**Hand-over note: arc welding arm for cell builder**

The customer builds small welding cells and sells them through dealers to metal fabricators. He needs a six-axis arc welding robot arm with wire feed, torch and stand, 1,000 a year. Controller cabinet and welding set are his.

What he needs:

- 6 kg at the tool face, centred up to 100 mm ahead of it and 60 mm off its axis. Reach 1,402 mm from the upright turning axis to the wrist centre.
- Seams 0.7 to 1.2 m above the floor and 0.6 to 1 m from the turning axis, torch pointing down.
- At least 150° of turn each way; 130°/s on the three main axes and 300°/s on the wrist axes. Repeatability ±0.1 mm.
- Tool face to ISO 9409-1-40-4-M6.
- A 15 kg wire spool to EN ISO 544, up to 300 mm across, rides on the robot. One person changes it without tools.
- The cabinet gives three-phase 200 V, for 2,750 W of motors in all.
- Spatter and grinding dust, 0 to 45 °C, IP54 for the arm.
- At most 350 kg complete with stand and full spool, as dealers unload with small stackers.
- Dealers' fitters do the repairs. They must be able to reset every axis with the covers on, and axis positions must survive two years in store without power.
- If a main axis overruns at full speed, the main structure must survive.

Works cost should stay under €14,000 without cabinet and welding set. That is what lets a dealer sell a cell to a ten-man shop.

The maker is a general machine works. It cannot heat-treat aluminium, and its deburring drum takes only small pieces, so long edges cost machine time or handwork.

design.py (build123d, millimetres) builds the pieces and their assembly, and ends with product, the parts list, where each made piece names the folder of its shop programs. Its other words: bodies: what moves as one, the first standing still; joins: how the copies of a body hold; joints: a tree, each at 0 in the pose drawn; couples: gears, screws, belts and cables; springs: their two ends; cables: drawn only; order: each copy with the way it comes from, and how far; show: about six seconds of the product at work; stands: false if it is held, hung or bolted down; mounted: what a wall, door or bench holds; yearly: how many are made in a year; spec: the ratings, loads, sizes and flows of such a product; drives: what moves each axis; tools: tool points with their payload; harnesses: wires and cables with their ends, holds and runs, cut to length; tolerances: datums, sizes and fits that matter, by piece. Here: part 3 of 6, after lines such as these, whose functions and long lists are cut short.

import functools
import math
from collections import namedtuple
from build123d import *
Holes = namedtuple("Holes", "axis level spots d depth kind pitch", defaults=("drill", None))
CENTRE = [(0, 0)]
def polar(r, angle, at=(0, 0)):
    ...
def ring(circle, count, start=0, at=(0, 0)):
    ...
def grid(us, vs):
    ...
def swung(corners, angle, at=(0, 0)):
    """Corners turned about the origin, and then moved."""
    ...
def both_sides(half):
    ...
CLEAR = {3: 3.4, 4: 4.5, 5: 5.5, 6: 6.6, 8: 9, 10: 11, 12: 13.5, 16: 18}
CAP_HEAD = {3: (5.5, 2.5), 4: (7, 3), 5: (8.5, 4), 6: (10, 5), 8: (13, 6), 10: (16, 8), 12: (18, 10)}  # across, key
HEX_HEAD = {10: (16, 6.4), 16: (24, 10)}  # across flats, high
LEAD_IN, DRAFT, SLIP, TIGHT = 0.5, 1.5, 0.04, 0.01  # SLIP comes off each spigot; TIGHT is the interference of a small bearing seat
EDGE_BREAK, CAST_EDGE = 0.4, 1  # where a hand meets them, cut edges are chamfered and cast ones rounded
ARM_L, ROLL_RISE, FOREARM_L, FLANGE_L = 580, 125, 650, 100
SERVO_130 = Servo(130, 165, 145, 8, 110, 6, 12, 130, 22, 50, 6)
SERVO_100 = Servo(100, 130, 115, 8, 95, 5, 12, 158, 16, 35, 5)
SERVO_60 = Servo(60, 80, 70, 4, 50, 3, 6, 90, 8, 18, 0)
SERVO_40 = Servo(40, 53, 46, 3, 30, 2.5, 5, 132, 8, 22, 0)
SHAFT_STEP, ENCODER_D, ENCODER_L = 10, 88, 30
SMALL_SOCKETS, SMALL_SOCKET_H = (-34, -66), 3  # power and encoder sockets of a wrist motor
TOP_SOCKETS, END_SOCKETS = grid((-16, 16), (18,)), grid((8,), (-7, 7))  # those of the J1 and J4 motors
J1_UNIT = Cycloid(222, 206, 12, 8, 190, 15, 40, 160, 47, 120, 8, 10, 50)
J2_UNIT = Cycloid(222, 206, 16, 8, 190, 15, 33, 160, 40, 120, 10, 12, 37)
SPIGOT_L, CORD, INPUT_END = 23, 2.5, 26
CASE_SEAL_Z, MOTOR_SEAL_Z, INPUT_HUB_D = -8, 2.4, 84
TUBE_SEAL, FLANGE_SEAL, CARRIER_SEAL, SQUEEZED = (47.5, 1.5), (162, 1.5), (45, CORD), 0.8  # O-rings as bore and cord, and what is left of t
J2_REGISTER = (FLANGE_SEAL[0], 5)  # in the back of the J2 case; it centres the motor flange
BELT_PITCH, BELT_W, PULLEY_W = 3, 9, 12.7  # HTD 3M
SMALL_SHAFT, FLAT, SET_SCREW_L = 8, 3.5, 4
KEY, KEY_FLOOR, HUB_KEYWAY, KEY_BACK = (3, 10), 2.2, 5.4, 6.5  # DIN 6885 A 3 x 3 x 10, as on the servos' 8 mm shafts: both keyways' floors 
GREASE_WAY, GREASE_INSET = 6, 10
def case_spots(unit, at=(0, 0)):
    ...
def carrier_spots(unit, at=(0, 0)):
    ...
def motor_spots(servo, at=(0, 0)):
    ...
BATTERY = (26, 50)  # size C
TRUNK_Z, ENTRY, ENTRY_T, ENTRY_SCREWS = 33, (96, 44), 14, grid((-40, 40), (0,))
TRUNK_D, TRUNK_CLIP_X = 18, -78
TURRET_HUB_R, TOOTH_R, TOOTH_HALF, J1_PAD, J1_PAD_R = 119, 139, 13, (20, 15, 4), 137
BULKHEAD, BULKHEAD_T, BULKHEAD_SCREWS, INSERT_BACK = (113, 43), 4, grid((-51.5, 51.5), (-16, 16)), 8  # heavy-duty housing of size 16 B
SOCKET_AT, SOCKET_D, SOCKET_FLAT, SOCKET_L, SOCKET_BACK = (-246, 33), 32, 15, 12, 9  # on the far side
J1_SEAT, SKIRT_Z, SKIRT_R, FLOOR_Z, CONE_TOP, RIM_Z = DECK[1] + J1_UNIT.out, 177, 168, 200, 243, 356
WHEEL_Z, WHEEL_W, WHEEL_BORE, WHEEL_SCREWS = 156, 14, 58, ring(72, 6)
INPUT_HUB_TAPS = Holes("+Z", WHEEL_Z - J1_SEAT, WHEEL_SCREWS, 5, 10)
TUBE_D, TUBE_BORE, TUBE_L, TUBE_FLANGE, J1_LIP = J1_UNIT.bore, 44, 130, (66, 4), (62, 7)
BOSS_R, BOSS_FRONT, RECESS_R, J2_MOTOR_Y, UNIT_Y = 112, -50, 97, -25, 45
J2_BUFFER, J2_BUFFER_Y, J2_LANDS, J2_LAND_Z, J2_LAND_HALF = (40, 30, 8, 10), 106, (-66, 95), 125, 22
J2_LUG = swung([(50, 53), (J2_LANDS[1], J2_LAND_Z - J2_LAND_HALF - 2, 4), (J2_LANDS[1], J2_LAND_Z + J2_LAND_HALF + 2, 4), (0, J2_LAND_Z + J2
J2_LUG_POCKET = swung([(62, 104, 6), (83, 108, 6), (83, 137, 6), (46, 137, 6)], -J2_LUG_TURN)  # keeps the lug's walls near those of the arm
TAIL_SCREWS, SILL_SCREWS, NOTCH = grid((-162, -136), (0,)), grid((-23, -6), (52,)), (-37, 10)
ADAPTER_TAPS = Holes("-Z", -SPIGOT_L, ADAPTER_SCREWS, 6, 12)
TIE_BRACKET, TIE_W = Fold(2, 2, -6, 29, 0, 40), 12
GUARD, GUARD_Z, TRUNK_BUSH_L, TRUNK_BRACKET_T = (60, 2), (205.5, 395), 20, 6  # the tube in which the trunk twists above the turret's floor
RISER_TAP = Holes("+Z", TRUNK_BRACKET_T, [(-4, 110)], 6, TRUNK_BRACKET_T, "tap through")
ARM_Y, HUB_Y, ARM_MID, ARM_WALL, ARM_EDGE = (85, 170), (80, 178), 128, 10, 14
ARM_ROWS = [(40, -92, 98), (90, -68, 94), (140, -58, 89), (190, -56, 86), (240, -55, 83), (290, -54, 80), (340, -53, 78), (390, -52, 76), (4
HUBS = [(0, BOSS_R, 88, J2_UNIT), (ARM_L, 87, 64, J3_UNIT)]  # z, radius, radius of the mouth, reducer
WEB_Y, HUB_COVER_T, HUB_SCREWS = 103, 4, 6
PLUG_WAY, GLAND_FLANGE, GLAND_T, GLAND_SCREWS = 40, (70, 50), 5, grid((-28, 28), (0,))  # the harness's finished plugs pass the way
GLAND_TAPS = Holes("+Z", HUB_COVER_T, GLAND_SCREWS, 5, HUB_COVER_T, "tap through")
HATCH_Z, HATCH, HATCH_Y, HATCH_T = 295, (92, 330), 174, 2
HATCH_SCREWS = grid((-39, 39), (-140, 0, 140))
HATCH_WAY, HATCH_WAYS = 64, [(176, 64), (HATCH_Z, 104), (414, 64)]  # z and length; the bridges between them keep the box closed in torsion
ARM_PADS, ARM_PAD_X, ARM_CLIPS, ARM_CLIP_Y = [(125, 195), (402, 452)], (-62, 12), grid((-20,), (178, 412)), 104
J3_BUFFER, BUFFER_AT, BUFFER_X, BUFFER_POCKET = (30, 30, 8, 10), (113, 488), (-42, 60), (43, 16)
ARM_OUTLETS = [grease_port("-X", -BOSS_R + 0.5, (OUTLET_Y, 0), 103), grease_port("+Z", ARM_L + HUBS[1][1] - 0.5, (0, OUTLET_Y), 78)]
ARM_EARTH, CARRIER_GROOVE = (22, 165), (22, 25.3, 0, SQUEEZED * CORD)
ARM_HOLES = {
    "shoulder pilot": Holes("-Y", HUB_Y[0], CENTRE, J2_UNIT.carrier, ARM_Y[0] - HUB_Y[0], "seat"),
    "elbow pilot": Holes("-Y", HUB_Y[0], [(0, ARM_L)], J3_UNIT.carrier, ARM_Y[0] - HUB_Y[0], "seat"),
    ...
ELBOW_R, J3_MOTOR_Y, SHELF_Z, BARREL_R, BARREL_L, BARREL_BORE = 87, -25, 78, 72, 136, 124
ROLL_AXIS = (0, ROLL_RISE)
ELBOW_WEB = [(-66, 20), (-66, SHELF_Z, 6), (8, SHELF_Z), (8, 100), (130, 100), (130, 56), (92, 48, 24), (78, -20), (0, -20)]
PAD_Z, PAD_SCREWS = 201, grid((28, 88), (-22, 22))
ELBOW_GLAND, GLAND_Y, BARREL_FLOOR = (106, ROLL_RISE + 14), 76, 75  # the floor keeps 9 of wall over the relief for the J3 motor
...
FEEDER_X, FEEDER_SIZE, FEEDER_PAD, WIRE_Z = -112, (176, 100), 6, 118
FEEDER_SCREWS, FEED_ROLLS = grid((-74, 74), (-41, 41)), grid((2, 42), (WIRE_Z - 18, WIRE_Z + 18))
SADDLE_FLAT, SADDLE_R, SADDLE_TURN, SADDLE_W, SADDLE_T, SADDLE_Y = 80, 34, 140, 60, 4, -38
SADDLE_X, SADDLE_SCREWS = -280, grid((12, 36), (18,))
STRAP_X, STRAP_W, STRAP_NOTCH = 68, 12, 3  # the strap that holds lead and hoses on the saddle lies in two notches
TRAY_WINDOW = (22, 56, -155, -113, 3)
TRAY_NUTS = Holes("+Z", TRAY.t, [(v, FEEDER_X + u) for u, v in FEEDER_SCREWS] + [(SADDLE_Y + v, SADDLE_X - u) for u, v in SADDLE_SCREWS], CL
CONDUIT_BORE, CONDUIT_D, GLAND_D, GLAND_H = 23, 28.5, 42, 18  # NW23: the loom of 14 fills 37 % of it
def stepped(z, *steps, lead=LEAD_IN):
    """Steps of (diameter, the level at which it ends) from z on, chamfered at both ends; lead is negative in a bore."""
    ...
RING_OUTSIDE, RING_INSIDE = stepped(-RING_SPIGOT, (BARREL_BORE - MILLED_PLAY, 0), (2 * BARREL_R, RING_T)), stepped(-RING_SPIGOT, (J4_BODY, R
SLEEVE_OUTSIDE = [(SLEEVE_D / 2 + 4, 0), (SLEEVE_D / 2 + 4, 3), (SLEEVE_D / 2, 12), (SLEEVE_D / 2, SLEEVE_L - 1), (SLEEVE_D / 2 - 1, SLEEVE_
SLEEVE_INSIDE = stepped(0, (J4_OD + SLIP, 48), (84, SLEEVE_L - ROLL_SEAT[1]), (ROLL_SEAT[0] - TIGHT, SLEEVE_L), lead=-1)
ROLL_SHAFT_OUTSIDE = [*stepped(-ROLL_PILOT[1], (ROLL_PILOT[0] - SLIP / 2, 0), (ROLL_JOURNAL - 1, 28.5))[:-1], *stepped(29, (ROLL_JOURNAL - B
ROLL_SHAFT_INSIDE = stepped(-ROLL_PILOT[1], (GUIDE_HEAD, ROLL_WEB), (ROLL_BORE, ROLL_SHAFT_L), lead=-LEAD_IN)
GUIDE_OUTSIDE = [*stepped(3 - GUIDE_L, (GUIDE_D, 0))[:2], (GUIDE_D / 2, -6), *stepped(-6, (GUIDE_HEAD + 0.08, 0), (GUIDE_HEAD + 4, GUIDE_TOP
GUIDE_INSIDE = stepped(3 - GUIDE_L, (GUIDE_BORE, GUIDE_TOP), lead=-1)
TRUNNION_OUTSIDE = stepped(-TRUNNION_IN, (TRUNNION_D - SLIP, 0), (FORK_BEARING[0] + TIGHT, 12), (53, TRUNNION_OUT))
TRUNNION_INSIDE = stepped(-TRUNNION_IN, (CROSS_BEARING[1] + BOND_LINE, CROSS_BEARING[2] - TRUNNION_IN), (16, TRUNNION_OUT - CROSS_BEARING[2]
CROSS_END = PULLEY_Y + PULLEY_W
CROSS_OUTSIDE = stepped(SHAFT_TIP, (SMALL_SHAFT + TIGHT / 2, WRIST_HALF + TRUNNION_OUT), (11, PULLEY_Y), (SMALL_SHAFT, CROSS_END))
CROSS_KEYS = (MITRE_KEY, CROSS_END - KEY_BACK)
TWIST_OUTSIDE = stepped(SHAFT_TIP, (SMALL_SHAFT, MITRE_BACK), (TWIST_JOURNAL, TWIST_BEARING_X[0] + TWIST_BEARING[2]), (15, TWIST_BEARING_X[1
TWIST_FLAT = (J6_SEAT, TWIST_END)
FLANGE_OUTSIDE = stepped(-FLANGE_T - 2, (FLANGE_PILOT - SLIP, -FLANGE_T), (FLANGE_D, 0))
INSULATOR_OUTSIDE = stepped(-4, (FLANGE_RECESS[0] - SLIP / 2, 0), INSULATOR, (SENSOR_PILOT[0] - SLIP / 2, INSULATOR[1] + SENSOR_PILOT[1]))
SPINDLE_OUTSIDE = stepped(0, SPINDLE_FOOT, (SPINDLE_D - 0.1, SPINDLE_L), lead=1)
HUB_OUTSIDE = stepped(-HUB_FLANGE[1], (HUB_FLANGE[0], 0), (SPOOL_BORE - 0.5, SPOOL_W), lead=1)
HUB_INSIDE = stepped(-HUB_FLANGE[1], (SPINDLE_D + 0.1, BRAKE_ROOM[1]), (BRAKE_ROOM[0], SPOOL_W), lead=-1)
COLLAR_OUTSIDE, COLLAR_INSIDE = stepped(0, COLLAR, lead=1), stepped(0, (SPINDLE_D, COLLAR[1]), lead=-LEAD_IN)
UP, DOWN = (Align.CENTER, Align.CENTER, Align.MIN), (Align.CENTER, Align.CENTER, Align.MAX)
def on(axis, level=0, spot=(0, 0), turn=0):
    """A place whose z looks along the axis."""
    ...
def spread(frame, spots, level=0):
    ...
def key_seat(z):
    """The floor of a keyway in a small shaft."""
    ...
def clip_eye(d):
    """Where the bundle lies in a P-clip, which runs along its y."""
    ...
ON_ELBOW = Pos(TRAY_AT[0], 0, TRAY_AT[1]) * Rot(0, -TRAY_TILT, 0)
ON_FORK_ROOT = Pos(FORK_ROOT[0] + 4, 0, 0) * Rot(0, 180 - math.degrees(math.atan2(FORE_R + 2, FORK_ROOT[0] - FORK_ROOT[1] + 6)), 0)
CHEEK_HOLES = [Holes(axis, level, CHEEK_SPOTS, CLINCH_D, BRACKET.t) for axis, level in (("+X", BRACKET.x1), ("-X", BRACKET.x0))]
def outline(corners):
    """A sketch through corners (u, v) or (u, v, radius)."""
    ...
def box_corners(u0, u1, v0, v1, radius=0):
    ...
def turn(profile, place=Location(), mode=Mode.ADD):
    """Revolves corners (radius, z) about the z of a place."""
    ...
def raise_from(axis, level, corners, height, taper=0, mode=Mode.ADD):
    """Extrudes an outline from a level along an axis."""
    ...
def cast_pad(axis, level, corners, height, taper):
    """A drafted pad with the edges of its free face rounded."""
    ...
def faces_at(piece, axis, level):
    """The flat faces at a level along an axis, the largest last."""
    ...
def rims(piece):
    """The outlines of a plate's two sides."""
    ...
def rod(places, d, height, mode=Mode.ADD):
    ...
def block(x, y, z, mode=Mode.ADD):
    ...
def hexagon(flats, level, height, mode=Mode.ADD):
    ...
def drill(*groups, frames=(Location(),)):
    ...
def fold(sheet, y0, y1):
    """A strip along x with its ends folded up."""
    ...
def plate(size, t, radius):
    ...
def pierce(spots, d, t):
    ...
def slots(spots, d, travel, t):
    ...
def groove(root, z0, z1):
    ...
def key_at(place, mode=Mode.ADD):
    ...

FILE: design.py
def make_trunk_bracket():
    """A fork round the guard, open toward the J1 motor."""
    r, x0, x1, end = GUARD[0] / 2 + 7, NOTCH[0] + 3, NOTCH[1] - 3, RISER_TAP.spots[0][1] + 10
    with BuildPart() as bracket:
        Cylinder(r, TRUNK_BRACKET_T, align=UP)
        block((-r, r), (-r, -10), (0, TRUNK_BRACKET_T), Mode.SUBTRACT)
        raise_from("+Z", 0, [(x0, 0), (x1, 0), (x1, end, 6), (x0, end, 6)], TRUNK_BRACKET_T)
        pierce(CENTRE, GUARD[0] + 0.3, TRUNK_BRACKET_T)
        pierce(SILL_SCREWS, CLEAR[6], TRUNK_BRACKET_T)
        drill(RISER_TAP)
    return bracket.part


def make_trunk_guard():
    with BuildPart() as guard:
        turn(box_corners(GUARD[0] / 2 - GUARD[1], GUARD[0] / 2, *GUARD_Z))
    return guard.part


def make_harness_bracket():
    with BuildPart() as bracket:
        fold(TIE_BRACKET, -TIE_W / 2, TIE_W / 2)
        pierce(CENTRE, CLEAR[6], TIE_BRACKET.t)
    return bracket.part


def motor_cap_room():
    """Its mouth follows the cove behind the flange, so that the wall stays even."""
    r, h, rim, crown = MOTOR_CAP[0] / 2 - CAP_WALL, MOTOR_CAP[1] - CAP_WALL, MOTOR_CAP_FLANGE / 2 - CAP_WALL, CAP_CROWN[0] / 2 - CAP_WALL
    with BuildPart() as room:
        turn([(0, -1), (rim, -1), (rim, 0), (r + 1, 0, CAP_COVE + CAP_WALL), (r, h, CAP_SHOULDER - CAP_WALL), (crown + 1.3, h, CAP_COVE), (crown, h + CAP_CROWN[1], CAP_COVE), (0, h + CAP_CROWN[1])])
    return room.part


def make_motor_cap():
    r, h, rim, crown = MOTOR_CAP[0] / 2, MOTOR_CAP[1], MOTOR_CAP_FLANGE / 2, CAP_CROWN[0] / 2
    with BuildPart() as cap:
        turn([(0, 0), (rim, 0), (rim, CAP_WALL), (r + 0.8, CAP_WALL, CAP_COVE), (r, h, CAP_SHOULDER), (crown + 0.7, h, CAP_COVE), (crown, h + CAP_CROWN[1], 1), (0, h + CAP_CROWN[1])])
        add(motor_cap_room(), mode=Mode.SUBTRACT)
        pierce(MOTOR_CAP_SCREWS, CLEAR[4], CAP_WALL)
    return cap.part


# ---- Lower arm
def arm_beam(wall=0):
    (y0, y1), sections = (ARM_Y[0] + wall, ARM_Y[1] - wall), []
    for z, back, front in ARM_ROWS:
        x0, x1, lean, r = back + wall, front - wall, 1.2, ARM_EDGE - wall
        sections.append(Pos(0, 0, z) * outline([(x0, ARM_MID), (x0 + lean, y0, r), (x1 - lean, y0, r), (x1, ARM_MID), (x1 - lean, y1, r), (x0 + lean, y1, r)]))
    with BuildPart() as beam:
        loft(sections)
    return beam.part


@functools.cache
def arm_skin():
    with BuildPart() as skin:
        add(arm_beam())
        for z, r, _, _ in HUBS:
            turn([(0, HUB_Y[0]), (r - 1, HUB_Y[0], 4), (r + 0.4, ARM_MID), (r - 1, HUB_Y[1], 6), (0, HUB_Y[1])], on("+Y", 0, (0, z)))
        for axis, reach in (("-Y", ARM_MID - ARM_Y[0] - 1), ("+Y", 8)):  # these meet the J2 buffers
            for land in (box_corners(0.7 * J2_LANDS[0], J2_LANDS[0], J2_LAND_Z - J2_LAND_HALF - 2, J2_LAND_Z + J2_LAND_HALF + 2, 4), J2_LUG):
                add(cast_pad(axis, ARM_MID, land, reach, 1.1))
        raise_from("-Y", ARM_MID + 8, J2_LUG_POCKET, 38, 3, Mode.SUBTRACT)
        for span, (axis, reach) in grid(ARM_PADS, (("-Y", ARM_MID - ARM_Y[0] + 3), ("+Y", 6))):  # the pads wrap round the back edge
            add(cast_pad(axis, ARM_MID, box_corners(*ARM_PAD_X, *span, 10), reach, 1.1))
        raise_from("+Y", ARM_Y[1] - 8, box_corners(-HATCH[0] / 2 - 1, HATCH[0] / 2 + 1, HATCH_Z - HATCH[1] / 2 - 1, HATCH_Z + HATCH[1] / 2 + 1, 18), HATCH_Y - ARM_Y[1] + 8, 3)
    return skin.part


@functools.cache
def arm_room():
    """The hollow of the beam and hubs, open on the far side."""
    with BuildPart() as room:
        add(arm_beam(ARM_WALL))
        block((-120, 120), (0, 200), (84, ARM_L - 58), Mode.INTERSECT)
        for z, r, mouth, _ in HUBS:
            turn([(0, WEB_Y + 2), (r - 11, WEB_Y + 2, 6), (r - 11, 162, 5), (mouth, 162), (mouth, HUB_Y[1] + 6), (0, HUB_Y[1] + 6)], on("+Y", 0, (0, z)))
        for z, length in HATCH_WAYS:
            with BuildSketch(on("+Y", 150, (0, z), 90)) as mouth:
                SlotOverall(length, HATCH_WAY) if length > HATCH_WAY else Circle(HATCH_WAY / 2)
            extrude(mouth.sketch, HUB_Y[1] + 6 - 150)
        for axis, x in zip(("-X", "+X"), BUFFER_X):  # bosses behind the buffers' pockets
            rod([on(axis, x - math.copysign(12, x), BUFFER_AT)], BUFFER_POCKET[0] + 14, 30, Mode.SUBTRACT)
        for spot in (*ARM_CLIPS, ARM_EARTH):
            turn([(0, 90), (13, 90), (9, ARM_CLIP_Y), (0, ARM_CLIP_Y)], on("+Y", 0, spot), Mode.SUBTRACT)
    return room.part


def make_lower_arm():
    with BuildPart() as arm:
        add(arm_skin())
        chamfer(faces_at(arm, Axis.Y, HATCH_Y).edges(), EDGE_BREAK)
        add(arm_room(), mode=Mode.SUBTRACT)
        drill(*ARM_HOLES.values(), *ARM_OUTLETS[0], *ARM_OUTLETS[1], *ZERO_HOLES["Lower arm"])
        for hub in HUBS:
            turn(box_corners(*CARRIER_GROOVE), on("+Y", ARM_Y[0], (0, hub[0])), Mode.SUBTRACT)
    return arm.part


def hub_cover(mouth):
    with BuildPart() as cover:
        Cylinder(mouth + 15, HUB_COVER_T, align=UP)
        pierce(ring(2 * mouth + 16, HUB_SCREWS), CLEAR[4], HUB_COVER_T)
        pierce(CENTRE, PLUG_WAY, HUB_COVER_T)
        drill(GLAND_TAPS)
    return cover.part


def make_shoulder_cover():
    return hub_cover(HUBS[0][2])


def make_elbow_cover():
    return hub_cover(HUBS[1][2])


def hatch_blank():
    with BuildPart() as blank:
        plate(HATCH, HATCH_T, 17)
        pierce(HATCH_SCREWS, CLEAR[4], HATCH_T)
    return blank.part


def make_harness_cover():
    with BuildPart() as cover:
        add(hatch_blank())
        chamfer(rims(cover), EDGE_BREAK)
    return cover.part


# ---- Elbow and J4
@functools.cache
def elbow_skin():
    with BuildPart() as skin:
        turn([(0, J3_MOTOR_Y), (ELBOW_R - 1, J3_MOTOR_Y, 3), (ELBOW_R, 0), (ELBOW_R - 1.2, UNIT_Y, 3), (0, UNIT_Y)], on("+Y"))
        raise_from("+X", -60, [(-30, SHELF_Z - 1.3), (0, SHELF_Z - 0.5), (50, SHELF_Z - 1.8), (50, 99), (-30, 99)], 70, mode=Mode.SUBTRACT)
        raise_from("-Y", 0, ELBOW_WEB, -J3_MOTOR_Y - 3, DRAFT)
        raise_from("+Y", 0, ELBOW_WEB, UNIT_Y - 4, DRAFT)
        turn([(0, 0), (BARREL_R, 0, 3), (BARREL_R, BARREL_L), (0, BARREL_L)], on("+X", 0, ROLL_AXIS))
        for axis in ("+Y", "-Y"):
            raise_from(axis, 0, box_corners(10, 106, 160, PAD_Z + 3, 4), 36, DRAFT)  # feeder pad
        raise_from("+Y", 50, swung(box_corners(-GLAND_FLANGE[0] / 2, GLAND_FLANGE[0] / 2, -GLAND_FLANGE[1] / 2, GLAND_FLANGE[1] / 2, 24), 90, ELBOW_GLAND), GLAND_Y - 50, DRAFT)
        raise_from("+Y", 0, STOP_LUG, BUFFER_AT[0] + 16, 1.1)
        raise_from("+Y", 0, LUG_BUTTRESS, BUTTRESS_Y, 1.1)  # ties the lug to the reducer's boss
        raise_from("-Y", -40, box_corners(28, 62, 84, 106, 6), 32, 4)  # takes the zero label of J3
    return skin.part


def elbow_room():
    with BuildPart() as room:
        turn([(0, 10), (63, 10, 3), (63, BARREL_L - 20), (59, BARREL_L - 20), (59, BARREL_L + 6), (0, BARREL_L + 6)], on("+X", 0, ROLL_AXIS))
        raise_from("+X", -6, box_corners(-BACK_MOUTH[0] / 2, BACK_MOUTH[0] / 2, ROLL_RISE - BACK_MOUTH[1] / 2, ROLL_RISE + BACK_MOUTH[1] / 2, 36), 22)
        raise_from("+X", -6, box_corners(-10, 10, ROLL_RISE + ELBOW_TIE[1] - 8, ROLL_RISE + 55, 6), 16, mode=Mode.SUBTRACT)  # tongue for the harness bracket
        raise_from("+Y", -60, [(0, 50), (0, BARREL_FLOOR), (88, BARREL_FLOOR, 10), (113, 50)], 120, mode=Mode.SUBTRACT)
    return room.part


def on_barrel(spots):
    return [on("+X", 0, ROLL_AXIS, angle) * on("+X", BARREL_R, (0, x)) for angle, x in spots]


def make_elbow_housing():
    with BuildPart() as housing:
        add(elbow_skin())
        add(elbow_room(), mode=Mode.SUBTRACT)
        block((0, 120), (-40, 40), (PAD_Z, PAD_Z + 5), Mode.SUBTRACT)
        raise_from("-Y", J3_MOTOR_Y, MOTOR_RELIEF, 40, mode=Mode.SUBTRACT)
        drill(*ELBOW_HOLES.values(), *ZERO_HOLES["Elbow housing"])
        for holes, spots in BARREL_TAPS:
            drill(holes, frames=on_barrel(spots))
    return housing.part


def roll_cap_body(wall=0):
    w, h, deep = ROLL_CAP
    with BuildPart() as body:
        raise_from("+Z", 0, box_corners(wall - w / 2, w / 2 - wall, wall - h / 2, h / 2 - wall, h / 2 - 1 - wall), deep - wall, 1)
        fillet(body.faces().sort_by(Axis.Z)[-1].edges(), ROLL_CAP_R - wall)
        if not wall:
            u, v = CAP_SCREWS[-1]
            quarter = [(u - 16, h / 2 + 0.5), (u - 6, v + 5.5, 4), (u + 5.5, v + 5.5, 5)]
            raise_from("+Z", 0, both_sides([(-x, *rest) for x, *rest in quarter[::-1]] + quarter), CAP_WALL)
            pierce(CAP_SCREWS, CLEAR[4], CAP_WALL)
    return body.part


def make_roll_motor_cap():
    with BuildPart() as cap:
        add(roll_cap_body())
        add(roll_cap_body(CAP_WALL), mode=Mode.SUBTRACT)
        turn([(0, 60), (CAP_PORT_D / 2 - 0.2, 60), (CAP_PORT_D / 2 + 0.2, 80), (0, 80)], Pos(*CAP_PORT), Mode.SUBTRACT)
    return cap.part


def make_reducer_ring():
    with BuildPart() as mount:
        turn(RING_OUTSIDE + RING_INSIDE[::-1])
        drill(*RING_HOLES.values())
    return mount.part


def sleeve_ports():
    return [Rot(0, 0, a) * on("+X", SLEEVE_D / 2, (0, SLEEVE_PORT_Z)) for a in SLEEVE_PORTS]


def make_roll_housing():
    with BuildPart() as housing:
        turn(SLEEVE_OUTSIDE + SLEEVE_INSIDE[::-1])
        drill(*SLEEVE_HOLES.values(), *ZERO_HOLES["Roll housing"])
        rod(sleeve_ports(), 10, -18, Mode.SUBTRACT)
        extrude(Rot(0, 0, J4_STOP_ANGLE) * on("+X", J4_STOP_TAPS.level) * outline(J4_STOP_SLOT), 12, mode=Mode.SUBTRACT)
        drill(J4_STOP_TAPS, frames=[Rot(0, 0, J4_STOP_ANGLE)])
    return housing.part


def make_j4_stop():
    """The flanks of its slot bear the blow."""
    with BuildPart() as stop:
        raise_from("+Y", -J4_STOP_T / 2, J4_STOP, J4_STOP_T)
        drill(J4_STOP_HOLES)
    return stop.part


def make_roll_shaft():
    with BuildPart() as shaft:
        turn(ROLL_SHAFT_OUTSIDE + ROLL_SHAFT_INSIDE[::-1])
        drill(*ROLL_SHAFT_HOLES.values())
        drill(*J4_DOG_HOLES, frames=[Rot(0, 0, J4_STOP_ANGLE - 180)])
    return shaft.part


def make_cable_guide():
    with BuildPart() as guide:
        turn(GUIDE_OUTSIDE + GUIDE_INSIDE[::-1])
    return guide.part


def make_roll_motor_plate():
    with BuildPart() as mount:
        raise_from("+Z", 0, both_sides([(-55, 20, 3), (-39, 39, 6), (40, 39, 7), (40, 24, 5), (20, 16, 8)]), MOTOR_PLATE_T)
        pierce(CENTRE, GUIDE_D + 5, MOTOR_PLATE_T)
        pierce([(-J4_CENTRES, 0)], SERVO_40.pilot + 0.3, MOTOR_PLATE_T)
        slots(POSTS, CLEAR[5], 2, MOTOR_PLATE_T)  # to tension the belt
        drill(J4_PLATE_TAPS)
    return mount.part


# ---- Forearm
@functools.cache
def forearm_skin(stock=0):
    """With stock, the two cover faces stand proud and lean from the parting."""
    neck, side, lean = FORE_BACK + NECK_T, FORE_HALF + stock, stock / 2
    with BuildPart() as fork:
        raise_from("+Y", -40, [(FORK_ROOT[0] + 4, 0, 8), (FORK_ROOT[1] - 2, -FORE_R - 2), (60, -FORE_R - 2), (60, FORE_R + 2), (FORK_ROOT[1] - 2, FORE_R + 2)], 80)
        raise_from("+X", -140, [(FORK_HALF, 0), (FORK_HALF + 1, 50), (-FORK_HALF - 1, 50), (-FORK_HALF, 0), (-FORK_HALF - 1, -50), (FORK_HALF + 1, -50)], 210, mode=Mode.INTERSECT)
    gap = fork.part
    with BuildPart() as skin:
        block((neck - 1, 0), (-60, 60), (-FORE_R, FORE_R))
        rod([on("+Y", -60)], 2 * FORE_R, 120)
        raise_from("+X", FORE_BACK, [(side + lean, 0), (side, 50), (-side, 50), (-side - lean, 0), (-side, -50), (side, -50)], 500, mode=Mode.INTERSECT)
        turn([(0, FORE_BACK), (47, FORE_BACK), (47, neck + 2), (72, FLARE_END, 60), (74, 60), (0, 60)], on("+X", turn=45), Mode.INTERSECT)
        turn([(0, FORE_BACK), (NECK_D / 2, FORE_BACK), (NECK_D / 2, neck, CAST_EDGE), (44, neck + 3), (0, neck + 3)], on("+X"))
        add(gap, mode=Mode.SUBTRACT)
        fillet(skin.edges(Select.NEW), CAST_EDGE)
    return skin.part


def forearm_room():
    """The motor bay, with a window to each side at each motor."""
    with BuildPart() as room:
        raise_from("+Y", -36, [(FORE_BACK + NECK_WALL, -40), (-126, -40, 6), (-78, 0, 6), (-126, 40, 6), (FORE_BACK + NECK_WALL, 40)], 72)
        turn([(0, FORE_BACK), (34, FORE_BACK), (64, FLARE_END), (64, 0), (0, 0)], on("+X", turn=45), Mode.INTERSECT)
        turn([(0, 0), (BUSH_BOSS[0] / 2 + 4, 0), (BUSH_BOSS[0] / 2, BUSH_BOSS[1], 3), (0, BUSH_BOSS[1])], on("+X", FORE_BACK), Mode.SUBTRACT)
        for x in (WINDOW_SHIFT - J5_CENTRES, WINDOW_SHIFT - J6_CENTRES):
            raise_from("+Y", -56, box_corners(x - MOTOR_WINDOW[0] / 2, x + MOTOR_WINDOW[0] / 2, -MOTOR_WINDOW[1] / 2, MOTOR_WINDOW[1] / 2, 6), 112)
    return room.part


def plate_pocket(centres):
    return box_corners(-centres - WRIST_PLATE[0] / 2 - 3, -centres + WRIST_PLATE[0] / 2 + 3, -WRIST_PLATE[1] / 2 - 0.5, WRIST_PLATE[1] / 2 + 0.5, 7)


def make_forearm():
    spigot = (ROLL_BORE - SLIP) / 2
    with BuildPart() as forearm:
        add(forearm_skin())
        for side in (-FORE_HALF, FORE_HALF):
            chamfer([e for e in faces_at(forearm, Axis.Y, side).edges() if e.geom_type in (GeomType.LINE, GeomType.CIRCLE)], EDGE_BREAK)
        chamfer(faces_at(forearm, Axis.X, FORE_BACK).edges(), EDGE_BREAK)
        add(forearm_room(), mode=Mode.SUBTRACT)
        turn([(0, 0), (spigot, 0), (spigot, NECK_SPIGOT), (0, NECK_SPIGOT)], on("-X", FORE_BACK))
        for axis, level in (("+Z", NECK_FLAT_Z), ("-Z", -NECK_FLAT_Z)):
            raise_from(axis, level, box_corners(*NECK_FLAT), 20, mode=Mode.SUBTRACT)  # under the screw heads
        raise_from("+Y", PLATE_Y, plate_pocket(J5_CENTRES), 6, mode=Mode.SUBTRACT)
        raise_from("-Y", -PLATE_Y, plate_pocket(J6_CENTRES), 6, mode=Mode.SUBTRACT)
        drill(*FOREARM_HOLES.values(), *ZERO_HOLES["Forearm"])
        drill(FORK_DRAIN, frames=[ON_FORK_ROOT])
    return forearm.part


def cover_body(wall=0):
    with BuildPart() as body:
        with BuildSketch():
            with Locations(((COVER_BACK + FORE_R) / 2, 0)):
                SlotOverall(FORE_R - COVER_BACK - 2 * wall, 2 * (FORE_R - wall))
        extrude(amount=COVER_H - wall, taper=3)
        fillet(body.faces().sort_by(Axis.Z)[-1].edges(), COVER_EDGE - wall)
        if wall:
            with Locations(*COVER_SCREWS):
                Cone(6, 7, COVER_H, align=UP, mode=Mode.SUBTRACT)  # screw bosses
    return body.part


def make_forearm_cover():
    with BuildPart() as cover:
        add(cover_body())
        add(cover_body(COVER_WALL), mode=Mode.SUBTRACT)
        for spot in COVER_SCREWS:
            turn([(0, 0), (CLEAR[4] / 2, 0), (CLEAR[4] / 2 + 0.2, COVER_GRIP), (4, COVER_GRIP), (4.5, COVER_H), (0, COVER_H)], Pos(*spot), Mode.SUBTRACT)
    return cover.part


def make_wrist_motor_plate():
    with BuildPart() as mount:
        plate(WRIST_PLATE, MOTOR_PLATE_T, 7)
        pierce(CENTRE, SERVO_60.pilot + 0.3, MOTOR_PLATE_T)
        slots(WRIST_PLATE_SCREWS, CLEAR[4], 4, MOTOR_PLATE_T)  # to tension the belt
        drill(WRIST_PLATE_TAPS)
    return mount.part


def make_bearing_retainer():
    with BuildPart() as retainer:
        Cylinder(RETAINER[0] / 2, RETAINER[2], align=UP)
        pierce(CENTRE, RETAINER[1], RETAINER[2])
        pierce(RETAINER_SCREWS, CLEAR[3], RETAINER[2])
    return retainer.part

# ---- Wrist
def wrist_side():
    with BuildSketch() as side:
        Circle(WRIST_R)
        add(outline([(0, -WRIST_R), (20, -WRIST_R, 30), (NOSE_X, -WRIST_HALF), (J6_SEAT, -WRIST_HALF), (J6_SEAT, WRIST_HALF), (NOSE_X, WRIST_HALF), (20, WRIST_R, 30), (0, WRIST_R)]))
    return side.sketch


def make_wrist_body():
    with BuildPart() as body:
        extrude(Plane.XZ * wrist_side(), WRIST_HALF, both=True)
        turn(box_corners(FLAT_UNIT_D / 2, 60, NOSE_X, J6_SEAT), on("+X"), Mode.SUBTRACT)
        drill(*WRIST_HOLES.values(), *WRIST_PORTS, *ZERO_HOLES["Wrist body"])
    return body.part


def make_trunnion():
    with BuildPart() as trunnion:
        turn(TRUNNION_OUTSIDE + TRUNNION_INSIDE[::-1])
        drill(*TRUNNION_HOLES.values())
    return trunnion.part


def make_cross_shaft():
    with BuildPart() as shaft:
        turn([(0, SHAFT_TIP), *CROSS_OUTSIDE, (0, CROSS_END)])
        for z in CROSS_KEYS:
            key_at(key_seat(z), Mode.SUBTRACT)
    return shaft.part


def make_twist_shaft():
    with BuildPart() as shaft:
        turn([(0, SHAFT_TIP), *TWIST_OUTSIDE, (0, TWIST_END)])
        key_at(key_seat(MITRE_KEY), Mode.SUBTRACT)
        block((FLAT, SMALL_SHAFT), (-4, 4), TWIST_FLAT, Mode.SUBTRACT)
        drill(TWIST_TAP)
    return shaft.part


def make_tool_flange():
    with BuildPart() as flange:
        turn([(0, FLANGE_OUTSIDE[0][1]), *FLANGE_OUTSIDE, (0, 0)])
        drill(*FLANGE_HOLES.values())
    return flange.part


# ---- Torch mount
def make_torch_insulator():
    with BuildPart() as insulator:
        turn([(0, INSULATOR_OUTSIDE[0][1]), *INSULATOR_OUTSIDE, (0, INSULATOR_OUTSIDE[-1][1])])
        drill(*INSULATOR_HOLES.values())
    return insulator.part


def holder_side():
    x0, x1, top = TORCH_X - CLAMP_HALF, TORCH_X + CLAMP_HALF, CLAMP_Z - CLAMP_GAP
    return [(-24, 0), (x1, 0, 4), (x1, top), (x0, top), (x0, HOLDER_T, 7), (-24, HOLDER_T, 3)]


def pin_slot():
    """Points at the pin hole, so that the second pin only clocks the holder."""
    u, v = HOLDER_PINS[0]
    with BuildSketch() as slot:
        with Locations((u, v)):
            SlotCenterToCenter(1, DOWEL[0], rotation=math.degrees(math.atan2(v, u)))
    return slot.sketch


def make_torch_holder():
    with BuildPart() as holder:
        raise_from("+Y", -HOLDER_W / 2, holder_side(), HOLDER_W)
        block((TORCH_X - TORCH_SLOT / 2, TORCH_X + TORCH_SLOT / 2), (-HOLDER_W, HOLDER_W), (TORCH_Z - TORCH_FLAT, CLAMP_Z), Mode.SUBTRACT)
        drill(*HOLDER_HOLES.values())
        extrude(pin_slot(), HOLDER_T, mode=Mode.SUBTRACT)
    return holder.part


def make_torch_clamp():
    with BuildPart() as clamp:
        block((-CLAMP_HALF, CLAMP_HALF), (-CLAMP_BAR[0] / 2, CLAMP_BAR[0] / 2), (0, CLAMP_BAR[1]))
        drill(CLAMP_HOLES)
    return clamp.part


# ---- Spool holder
def make_spool_post():
    with BuildPart() as post:
        block((-POST[0] / 2, POST[0] / 2), (-POST[1] / 2, POST[1] / 2), POST_Z)
        drill(*POST_HOLES)
    return post.part


def make_conduit_arm():
    near, far, end = TAB_Y + TAB_W / 2, TAB_Y - TAB_W / 2, CONDUIT_ARM.x1
    with BuildPart() as arm:
        fold(CONDUIT_ARM, -120, 80)
        raise_from("+Z", 0, [(-110, 52, 16), (-84, -54, 16), (20, -46, 40), (end - 40, far, 30), (end + 1, far), (end + 1, near), (end - 34, near, 30), (10, 42, 40)], 80, mode=Mode.INTERSECT)
        fillet(arm.edges().filter_by(Axis.X).group_by(Axis.Z)[-1], 12)
        pierce(CENTRE, CLEAR[12], CONDUIT_ARM.t)
        drill(Holes("+X", end, [(TAB_Y, FITTING_Z)], 16.5, CONDUIT_ARM.t), *CONDUIT_ARM_TAPS)
    return arm.part


def hood_outline(inset):
    """A circle that runs out in a rounded corner where the wire leaves."""
    reach, way = math.hypot(*HOOD_TIP), math.degrees(math.atan2(HOOD_TIP[1], HOOD_TIP[0]))
    swing, r, tip = math.degrees(math.acos((HOOD_R - HOOD_TIP_R) / reach)), HOOD_R - inset, HOOD_TIP_R - inset
    with BuildSketch() as shape:
        with BuildLine():
            ThreePointArc(polar(r, way + swing), polar(r, way + 180), polar(r, way - swing))
            Line(polar(r, way - swing), polar(tip, way - swing, HOOD_TIP))
            ThreePointArc(*[polar(tip, way + a, HOOD_TIP) for a in (-swing, 0, swing)])
            Line(polar(tip, way + swing, HOOD_TIP), polar(r, way + swing))
        make_face()
    return shape.sketch


def hood_dish(wall=0):
    with BuildPart() as dish:
        loft([Pos(0, 0, wall) * hood_outline(HOOD_RIM + 4 + wall), Pos(0, 0, HOOD_H - HOOD_T + wall) * hood_outline(HOOD_RIM + wall)], ruled=True)
        fillet(dish.faces().sort_by(Axis.Z)[0].edges(), 7 - wall)
    return dish.part


def make_spool_hood():
    with BuildPart() as hood:
        add(hood_dish())
        extrude(Pos(0, 0, HOOD_H) * hood_outline(0), -HOOD_T)
        add(hood_dish(HOOD_T), mode=Mode.SUBTRACT)
        drill(*HOOD_HOLES)
    return hood.part


def make_spool_spindle():
    with BuildPart() as spindle:
        turn([(0, 0), *SPINDLE_OUTSIDE, (0, SPINDLE_L)])
        groove(*SPINDLE_GROOVE)
        groove(*CIRCLIP_GROOVE)
        drill(SPINDLE_TAP)
    return spindle.part


def make_spool_hub():
    with BuildPart() as hub:
        turn(HUB_OUTSIDE + HUB_INSIDE[::-1])
        drill(DRIVE_PIN)
    return hub.part


def make_brake_spring():
    with BuildPart() as spring:
        turn(box_corners(BRAKE_D / 2 - BRAKE_WIRE, BRAKE_D / 2, 0, BRAKE_FITTED))
    return spring.part


def make_spool_disc():
    with BuildPart() as disc:
        Cylinder(SPOOL_DISC[0] / 2, SPOOL_DISC[1], align=UP)
        pierce(CENTRE, SPINDLE_D + 0.3, SPOOL_DISC[1])
    return disc.part


def make_spool_collar():
    with BuildPart() as collar:
        turn(COLLAR_OUTSIDE + COLLAR_INSIDE[::-1])
        drill(COLLAR_TAP)
    return collar.part


def make_hose_plate():
    with BuildPart() as mount:
        raise_from("+Z", 0, [(-176, -16, 8), (-122, -16, 8), (-122, 22, 10), (-96, 53, 10), (-42, 53, 6), (-42, 78, 6), (-132, 78, 10), (-176, 30, 10)], HOSE_PLATE_T)
        pierce(TAIL_SCREWS, CLEAR[8], HOSE_PLATE_T)
        drill(HOSE_PLATE_TAPS)
    return mount.part


# ---- Feeder mount
def make_feeder_bracket():
    under = [((p := (ON_ELBOW * Pos(x, 0, -TRAY.t - TRAY.r - 0.5)).position).X, p.Z - PAD_Z) for x in (-130, 20)]
    with BuildPart() as bracket:
        fold(BRACKET, *BRACKET_SPAN)
        raise_from("+X", -80, [*under, (under[1][0], 80), (under[0][0], 80)], 160, mode=Mode.SUBTRACT)  # the cheeks slope with the tray
        pierce([(v, u) for u, v in PAD_SCREWS], CLEAR[8], BRACKET.t)
        drill(*CHEEK_HOLES)
    return bracket.part


def make_feeder_tray():
    with BuildPart() as tray:
        fold(TRAY, -TRAY_L, 0)
        raise_from("+Z", 0, box_corners(*TRAY_WINDOW), TRAY.t, mode=Mode.SUBTRACT)
        drill(TRAY_NUTS, Holes("+X", TRAY.x1, [(u, -v) for u, v in TRAY_SCREWS], CLEAR[6], TRAY.x1 - TRAY.x0))
    return tray.part


def make_hose_saddle():
    with BuildPart() as saddle:
        block((0, SADDLE_FLAT), (-SADDLE_W / 2, SADDLE_W / 2), (0, SADDLE_T))
        revolve(saddle.faces().sort_by(Axis.X)[-1], Axis((SADDLE_FLAT, 0, SADDLE_R + SADDLE_T), (0, -1, 0)), SADDLE_TURN)
        pierce(SADDLE_SCREWS, CLEAR[6], SADDLE_T)
        with Locations(*grid((STRAP_X,), (-SADDLE_W / 2, SADDLE_W / 2))):
            Box(STRAP_W + 1, 2 * STRAP_NOTCH, SADDLE_T, align=UP, mode=Mode.SUBTRACT)
    return saddle.part


def make_feeder_insulator():
    with BuildPart() as pad:
        plate(FEEDER_SIZE, FEEDER_PAD, 6)
        pierce(FEEDER_SCREWS, CLEAR[6], FEEDER_PAD)
    return pad.part


# ---- Bought: fasteners, bearings and seals
@functools.cache
def make_cap_screw(d, length):
    head, key = CAP_HEAD[d]
    with BuildPart() as screw:
        turn([(0, -length), (d / 2 - 0.4, -length), (d / 2, 0.4 - length), (d / 2, 0), (head / 2, 0), (head / 2, 0.9 * d), (head / 2 - 0.1 * d, d), (0, d)])
        hexagon(key, 0.45 * d, d, Mode.SUBTRACT)
    return screw.part


def make_hex_bolt(d, length):
    with BuildPart() as bolt:
        Cylinder(d / 2, length, align=DOWN)
        hexagon(HEX_HEAD[d][0], 0, HEX_HEAD[d][1])
    return bolt.part


@functools.cache
def make_set_screw(d, length):
    with BuildPart() as screw:
        Cylinder(d / 2, length, align=DOWN)
        hexagon(d / 2, -length / 2, length, Mode.SUBTRACT)
    return screw.part


@functools.cache
def make_ring(bore, outside, width):
    with BuildPart() as washer:
        turn(box_corners(bore / 2, outside / 2, 0, width))
    return washer.part


def make_pin(d, length):
    with BuildPart() as pin:
        turn([(0, 0), *stepped(0, (d, length)), (0, length)])
    return pin.part


def make_battery():
    return make_pin(*BATTERY)


def make_inner_ring(bore, outside, width):
    return make_ring(bore, bore + 0.32 * (outside - bore), width)


def make_outer_ring(bore, outside, width):
    """With the balls and shields, which stand back from its faces."""
    inner, land = (bore + 0.32 * (outside - bore)) / 2 + 0.05, (outside - 0.3 * (outside - bore)) / 2
    with BuildPart() as race:
        turn([(inner, 0.3), (land, 0.3), (land, 0), (outside / 2, 0), (outside / 2, width), (land, width), (land, width - 0.3), (inner, width - 0.3)])
    return race.part


def make_lip_seal(bore, outside, width):
    r0, r1 = bore / 2, outside / 2
    with BuildPart() as seal:
        turn([(r1, 0), (r1, width), (r0 + 1, width), (r0, 2), (r0, 1), (r0 + 2, 1), (r0 + 2.5, width - 2), (r1 - 1.5, width - 2), (r1 - 1.5, 0)])
    return seal.part


def groove_root(spigot):
    return spigot - 2 * SQUEEZED * CORD


def spigot_seal(spigot):
    return groove_root(spigot), CORD


def make_o_ring(bore, cord):
    with BuildPart() as seal:
        Torus((bore + cord) / 2, cord / 2)
    return seal.part


def make_grommet():
    neck, top = CAP_PORT_D / 2 + 1, CAP_WALL + 4
    with BuildPart() as grommet:
        turn([(0, -3), (neck - 2, -3), (neck + 0.6, 0), (neck, 0), (neck, CAP_WALL), (neck + 2, CAP_WALL), (neck + 2, top, 1.5), (0, top)])
        drill(*[Holes("+Z", top, [spot], d, top + 3) for spot, d in CAP_LEADS.values()])
    return grommet.part


def make_trunk_entry():
    with BuildPart() as frame:
        plate(ENTRY, ENTRY_T, 6)
        pierce(CENTRE, TRUNK_D, ENTRY_T)
        pierce(ENTRY_SCREWS, CLEAR[5], ENTRY_T)
    return frame.part


def make_trunk_bush():
    with BuildPart() as bush:
        turn(stepped(-TRUNK_BUSH_L, (GUARD[0] - 2 * GUARD[1] + 1, 0), (GUARD[0] + 2, 3), lead=1) + stepped(-TRUNK_BUSH_L, (TRUNK_D, 3), lead=-1.5)[::-1])
    return bush.part


def make_circlip():
    root, t = CIRCLIP
    with BuildPart() as clip:
        rod([Pos(-0.7, 0)], root + 5.6, t)
        block((root / 2 - 2, root / 2 + 5), (-6, 6), (0, t))
        pierce(CENTRE, root, t)
        block((0, root), (-1, 1), (0, t), Mode.SUBTRACT)
        pierce(grid((root / 2 + 2.4,), (-3.5, 3.5)), 2, t)
    return clip.part


def make_hose_strap():
    with BuildPart() as strap:
        for t, mode in ((1.5, Mode.ADD), (0, Mode.SUBTRACT)):
            half, top = SADDLE_W / 2 - STRAP_NOTCH + t, SADDLE_T + 20 + t
            raise_from("+X", STRAP_X - STRAP_W / 2, [(-half, -t), (half, -t), (half, top - 9, 5 + t), (6, top + 1, 10 + t), (-half, top - 9, 5 + t)], STRAP_W, mode=mode)
    return strap.part


def make_hood_catch():
    """Cemented onto the hood's rim, whose edge is the origin."""
    with BuildPart() as catch:
        raise_from("+Y", -14, box_corners(-5, 8, -HOOD_T - 2, 8, 1.5), 28)
        block((-6, 0.1), (-15, 15), (-HOOD_T - 0.1, 0), Mode.SUBTRACT)
        block((-6, 0.1), (-15, 15), (2, 2 + HOOD_T), Mode.SUBTRACT)
    return catch.part


def make_key():
    with BuildPart() as key:
        key_at(Location())
    return key.part


def make_stop_pad():
    with BuildPart() as pad:
        Box(*J1_PAD, align=UP)
    return pad.part


def make_clinch_nut():
    with BuildPart() as nut:
        turn([(3, -0.9), (CLINCH_D / 2, -0.9), (CLINCH_D / 2, 0), (5.5, 0), (5.5, 4), (3, 4)])
    return nut.part


def make_standoff(d, flats, length):
    with BuildPart() as post:
        hexagon(flats, 0, length)
        Cylinder(d / 2, d + 3, align=DOWN)
        drill(Holes("+Z", length, CENTRE, d, min(length - 1, 2 * d)))
    return post.part


def make_thin_nut(d, flats, height):
    with BuildPart() as nut:
        hexagon(flats, 0, height)
        pierce(CENTRE, d, height)
    return nut.part


def make_buffer(d, height, stud, stud_l):
    with BuildPart() as buffer:
        turn([(0, -stud_l), (stud / 2, -stud_l), (stud / 2, 0), (d / 2, 0), (d / 2, height, 4), (0, height)])
    return buffer.part


def make_thumb_screw():
    with BuildPart() as screw:
        turn([(0, 0), (3, 0), (4, 1), (4, 25), (7.5, 25), (7.5, 36, 2), (0, 36)])
    return screw.part


def make_p_clip(d):
    with BuildPart() as clip:
        block((-7, d / 2 + 8), (-6, 6), (0, 2))
        rod([clip_eye(d) * on("+Y", -6)], d + 3.6, 12)
        rod([clip_eye(d) * on("+Y", -6)], d, 12, Mode.SUBTRACT)
        pierce(CENTRE, CLEAR[6], 2)
    return clip.part


def make_gland():
    """Its halves close round the conduit, which swivels in their seal."""
    with BuildPart() as gland:
        plate(GLAND_FLANGE, GLAND_T, 24)
        turn([(0, 0), (GLAND_D / 2, 0), (GLAND_D / 2 - 1, GLAND_H, 3), (0, GLAND_H)])
        pierce(CENTRE, CONDUIT_D, GLAND_H)
        pierce(GLAND_SCREWS, CLEAR[5], GLAND_T)
    return gland.part


def make_power_socket():
    """The wired insert comes with the harness, passes the window, and is screwed into this housing."""
    with BuildPart() as socket:
        plate(BULKHEAD, BULKHEAD_T, 4)
        plate((93, BULKHEAD[1]), 27, 5)
        raise_from("+Z", 10, box_corners(-43, 43, -18, 18, 2), 17, mode=Mode.SUBTRACT)
        raise_from("+Z", -INSERT_BACK, box_corners(-36, 36, -16, 16, 2), INSERT_BACK + 25)
        drill(Holes("+Z", 25, grid([6.5 * k - 29.25 for k in range(10)], (-10.5, -3.5, 3.5, 10.5)), 3, 8))
        pierce(BULKHEAD_SCREWS, CLEAR[4], BULKHEAD_T)
    return socket.part


def make_signal_socket():
    """Goes in from behind, with its nut outside."""
    with BuildPart() as socket:
        turn([(0, -SOCKET_BACK), (15, -SOCKET_BACK), (15, -3), (18, -3), (18, 0), (SOCKET_D / 2, 0), (SOCKET_D / 2, 23), (14, 23), (14, 11), (0, 11)])
        block((SOCKET_FLAT, SOCKET_D), (-SOCKET_D, SOCKET_D), (0, 23), Mode.SUBTRACT)
    return socket.part


# ---- Bought: servo motors, with the shaft along z from the flange's face
@functools.cache
def make_servo(servo):
    half, (rotor, z0, z1) = servo.side / 2, rotor_size(servo)
    with BuildPart() as motor:
        block((-half, half), (-half, half), (-servo.length, 0))
        waist = servo.corner / 2 - 0.05 * servo.side
        turn([(0, 0), (servo.corner / 2, 0), (servo.corner / 2, -servo.flange), (waist, -servo.flange), (waist, 2 - servo.length), (waist - 2, -servo.length), (0, -servo.length)], mode=Mode.INTERSECT)
        rod(spread(Location(), motor_spots(servo), -servo.flange), CAP_HEAD[servo.screw][0] + 3, -servo.length, Mode.SUBTRACT)
        for level in (-0.62 * servo.length, -0.86 * servo.length):  # the joints between stator, brake and end shield
            with BuildSketch(Plane.XY.offset(level)):
                Rectangle(2 * servo.side, 2 * servo.side)
                Rectangle(servo.side - 1.6, servo.side - 1.6, mode=Mode.SUBTRACT)
            extrude(amount=1, mode=Mode.SUBTRACT)
        turn([(0, 0), *stepped(0, (servo.pilot - SLIP, servo.pilot_h)), (0, servo.pilot_h)])
        drill(Holes("+Z", 0, motor_spots(servo), CLEAR[servo.screw], servo.flange))
        if servo.key:
            turn(box_corners(groove_root(servo.pilot) / 2, servo.pilot, MOTOR_SEAL_Z - 1.6, MOTOR_SEAL_Z + 1.6), mode=Mode.SUBTRACT)
        if servo.side == SERVO_130.side:
            rod([Pos(0, 0, -servo.length)], ENCODER_D, -ENCODER_L)
            raise_from("-Z", 6 - servo.length, [(-62, -36), (-62, 36), (-90, 26, 8), (-90, -26, 8)], 32)
            drill(J2_CAP_TAPS._replace(level=-servo.length))
        if servo is SERVO_100:
            rod(spread(Location(), TOP_SOCKETS, -servo.length), 20, -SMALL_SOCKET_H)
        if servo is SERVO_60:
            for z in SMALL_SOCKETS:
                block((-half - SMALL_SOCKET_H, 1 - half), (-7, 7), (z - 5, z + 5))
        if servo is SERVO_40:
            for u, v in END_SOCKETS:
                block((u - 6, u + 6), (v - 4.5, v + 4.5), (-servo.length - SMALL_SOCKET_H, 1 - servo.length))
        turn([(0, z0 - 0.5), (rotor + 0.5, z0 - 0.5), (rotor + 0.5, z1 + 0.5), (servo.shaft / 2 + 2.1, z1 + 0.5), (servo.shaft / 2 + 2.1, 10), (0, 10)], mode=Mode.SUBTRACT)
    return motor.part


def rotor_size(servo):
    return round(0.27 * servo.side), -round(0.6 * servo.length), -2 * servo.flange


def make_servo_rotor(servo):
    r, (rotor, z0, z1), step = servo.shaft / 2, rotor_size(servo), SHAFT_STEP if servo.key else servo.pilot_h
    with BuildPart() as shaft:
        turn([(0, z0), (rotor, z0), (rotor, z1), (r + 2, z1), (r + 2, step), (r, step), (r, servo.shaft_l - 0.5), (r - 0.5, servo.shaft_l), (0, servo.shaft_l)])
        if servo.key:
            block((r - 2, r + 2), (-servo.key / 2, servo.key / 2), (step + 2, servo.shaft_l - 2))
            drill(shaft_tap(servo))
        else:
            key_at(key_seat(servo.shaft_l - KEY_BACK))
    return shaft.part


def shaft_tap(servo):
    return Holes("+Z", servo.shaft_l, CENTRE, 6, 16)


# ---- Bought: cycloidal reducers, with the case's seat on z = 0 and the carrier's face above it
def make_cycloid_case(unit):
    body, bore = (unit.body - SLIP) / 2, unit.carrier / 2 + 0.1
    with BuildPart() as case:
        turn([(bore, -SPIGOT_L), (body - 1, -SPIGOT_L), (body, 1 - SPIGOT_L), (body, 0), (unit.od / 2, 0), (unit.od / 2, unit.flange), (body, unit.flange), (body, unit.top), (bore, unit.top)])
        turn(box_corners(groove_root(unit.body) / 2, unit.body, CASE_SEAL_Z - 1.7, CASE_SEAL_Z + 1.7), mode=Mode.SUBTRACT)
        pierce(case_spots(unit), CLEAR[unit.screw], unit.flange)
        if unit is J2_UNIT:
            drill(ADAPTER_TAPS, Holes("-Z", -SPIGOT_L, CENTRE, *J2_REGISTER), Holes("-Z", -SPIGOT_L, CENTRE, J2_REGISTER[0] + 4.2, SQUEEZED * FLANGE_SEAL[1]))
        if unit is J1_UNIT:  # the cover in which the input hub runs
            turn(box_corners(INPUT_HUB_D / 2 - 1.9, bore + 8, -SPIGOT_L - 1.6, -SPIGOT_L - 0.2))
            turn(box_corners(bore, bore + 8, -SPIGOT_L - 0.2, -SPIGOT_L))
            drill(Holes("-Z", -SPIGOT_L - 2, ring(120, 6), 20, 2))  # open to the grease
    return case.part


def carrier_taps(unit):
    return Holes("+Z", unit.out, carrier_spots(unit), unit.out_screw, 20)


def make_cycloid_carrier(unit):
    back, r = J2_REGISTER[1] - SPIGOT_L if unit is J2_UNIT else -SPIGOT_L, unit.carrier / 2 - GREASE_INSET
    with BuildPart() as carrier:
        turn(stepped(back, (unit.carrier - SLIP, unit.out)) + [(unit.bore / 2, unit.out), (unit.bore / 2, back)])
        drill(carrier_taps(unit))
        if unit is J1_UNIT:
            drill(Holes("+Z", unit.out, CENTRE, TUBE_FLANGE[0] + 0.5, TUBE_FLANGE[1] + 0.1), Holes("-Z", -SPIGOT_L, CENTRE, INPUT_HUB_D + 0.2, SPIGOT_L + 0.2))
            drill(Holes("-Z", back, [(0, -r)], GREASE_WAY, unit.out - back), Holes("-Z", back, CENTRE, 2 * r + GREASE_WAY, 4))
        else:
            drill(Holes("-Z", back, [(-r, 0)], GREASE_WAY, unit.out - back - 3), Holes("-X", -r, [(0, unit.out - 6)], GREASE_WAY - 1, r))
    return carrier.part


def make_input_hub():
    top = WHEEL_Z - J1_SEAT
    with BuildPart() as hub:
        turn(stepped(0, (INPUT_HUB_D, top), (WHEEL_BORE - SLIP, top + 8)) + [(TUBE_D / 2 + 1, top + 8), (TUBE_D / 2 + 1, 0)])
        turn(box_corners(INPUT_HUB_D / 2 - 2, INPUT_HUB_D, SPIGOT_L + 0.1, SPIGOT_L + 1.7), mode=Mode.SUBTRACT)
        drill(INPUT_HUB_TAPS)
    return hub.part


def make_input_gear():
    """Sits on the motor's shaft, whose origin it shares."""
    servo, end = SERVO_130, UNIT_Y - J2_MOTOR_Y + INPUT_END
    with BuildPart() as gear:
        turn([(0, SHAFT_STEP), *stepped(SHAFT_STEP, (J2_UNIT.bore - 0.2, 62), (22, end)), (0, end)])
        drill(Holes("-Z", SHAFT_STEP, CENTRE, servo.shaft, servo.shaft_l - SHAFT_STEP + 1, "seat"), Holes("+Z", end, CENTRE, CLEAR[6], 60))
        block((0, servo.shaft / 2 + 2.8), (-servo.key / 2, servo.key / 2), (0, servo.shaft_l), Mode.SUBTRACT)
    return gear.part


# ---- Bought: strain wave reducers
def make_j4_case():
    with BuildPart() as case:
        turn(stepped(-25.5, (J4_BODY - SLIP, 0), (J4_OD, J4_FLANGE), (J4_BODY, J4_OUT - 1)) + [(31.2, J4_OUT - 1), (31.2, 2), (13.2, 2), (13.2, -25.5)])
        pierce(J4_CASE_SCREWS, 3.5, J4_FLANGE)
    return case.part


def make_j4_output():
    with BuildPart() as output:
        turn(box_corners(13.4, 31, 2.2, J4_OUT))
        drill(J4_OUT_TAPS, Holes("+Z", J4_OUT, CENTRE, ROLL_PILOT[0], ROLL_PILOT[1] + 0.5, "seat"))
    return output.part


def make_j4_input():
    with BuildPart() as shaft:
        turn([(10.5, J4_IN), (17, J4_IN), (17, -25.8), (13, -25.8), (13, J4_OUT + 1), (10.5, J4_OUT + 1)])
        drill(J4_IN_TAPS)
    return shaft.part


def make_j5_case():
    with BuildPart() as case:
        turn(stepped(J5_OUT + 3, (FLAT_UNIT_D - SLIP, J5_SEAT), (J5_FLANGE[0], J5_SEAT + J5_FLANGE[1]), (40, 48.5)) + [(6.1, 48.5), (6.1, 44.2), (22.1, 44.2), (22.1, J5_OUT + 3)])
        drill(Holes("+Z", J5_SEAT + J5_FLANGE[1], J5_CASE_SCREWS, CLEAR[3], J5_FLANGE[1]))
    return case.part


def make_j5_output():
    with BuildPart() as output:
        turn([(0, J5_OUT), *stepped(J5_OUT, (44 - SLIP, 44)), (20.2, 44), (20.2, 35), (0, 35)])
        drill(J5_OUT_TAPS)
    return output.part


def make_j5_input():
    with BuildPart() as shaft:
        turn([(0, 37), *stepped(37, (40, 44), (12, PULLEY_Y), (SMALL_SHAFT, CROSS_END)), (0, CROSS_END)])
        key_at(key_seat(CROSS_KEYS[1]))
    return shaft.part


def make_j6_case():
    back, front = J6_SEAT - J6_SPIGOT[1] + 0.1, J6_OUT - 1  # the twist bearings keep 0.1 of end float
    with BuildPart() as case:
        turn(stepped(back, (J6_SPIGOT[0] - SLIP, J6_SEAT), (FLAT_UNIT_D, front)) + [(22.1, front), (22.1, 64.8), (12.5, 64.8), (12.5, back)])
        drill(Holes("+Z", front, J6_CASE_SCREWS, 6, 3.5), Holes("+Z", front, J6_CASE_SCREWS, CLEAR[3], front - J6_SEAT))
    return case.part


def make_j6_output():
    with BuildPart() as output:
        turn([(0, 76), (20.2, 76), (20.2, 65), *stepped(65, (44 - SLIP, J6_OUT)), (0, J6_OUT)])
        drill(J6_OUT_TAPS, Holes("+Z", J6_OUT, CENTRE, FLANGE_PILOT, 2 + SQUEEZED * PILOT_SEAL[1], "seat"), Holes("+Z", J6_OUT, CENTRE, CAM_WASHER[1] + 1, J6_OUT - CAM_END))
    return output.part


def make_j6_input():
    with BuildPart() as cam:
        turn(stepped(J6_SEAT - J6_SPIGOT[1], (15, 65), (40, CAM_END)) + [(SMALL_SHAFT / 2 + 0.005, CAM_END), (SMALL_SHAFT / 2 + 0.005, J6_SEAT - J6_SPIGOT[1])])
        block((FLAT + 0.02, 5), (-3, 3), (J6_SEAT + 1, CAM_END))  # the flat that keys it
    return cam.part


# ---- Bought: belts, pulleys and mitre gears
def pitch_radius(teeth):
    return teeth * BELT_PITCH / (2 * math.pi)
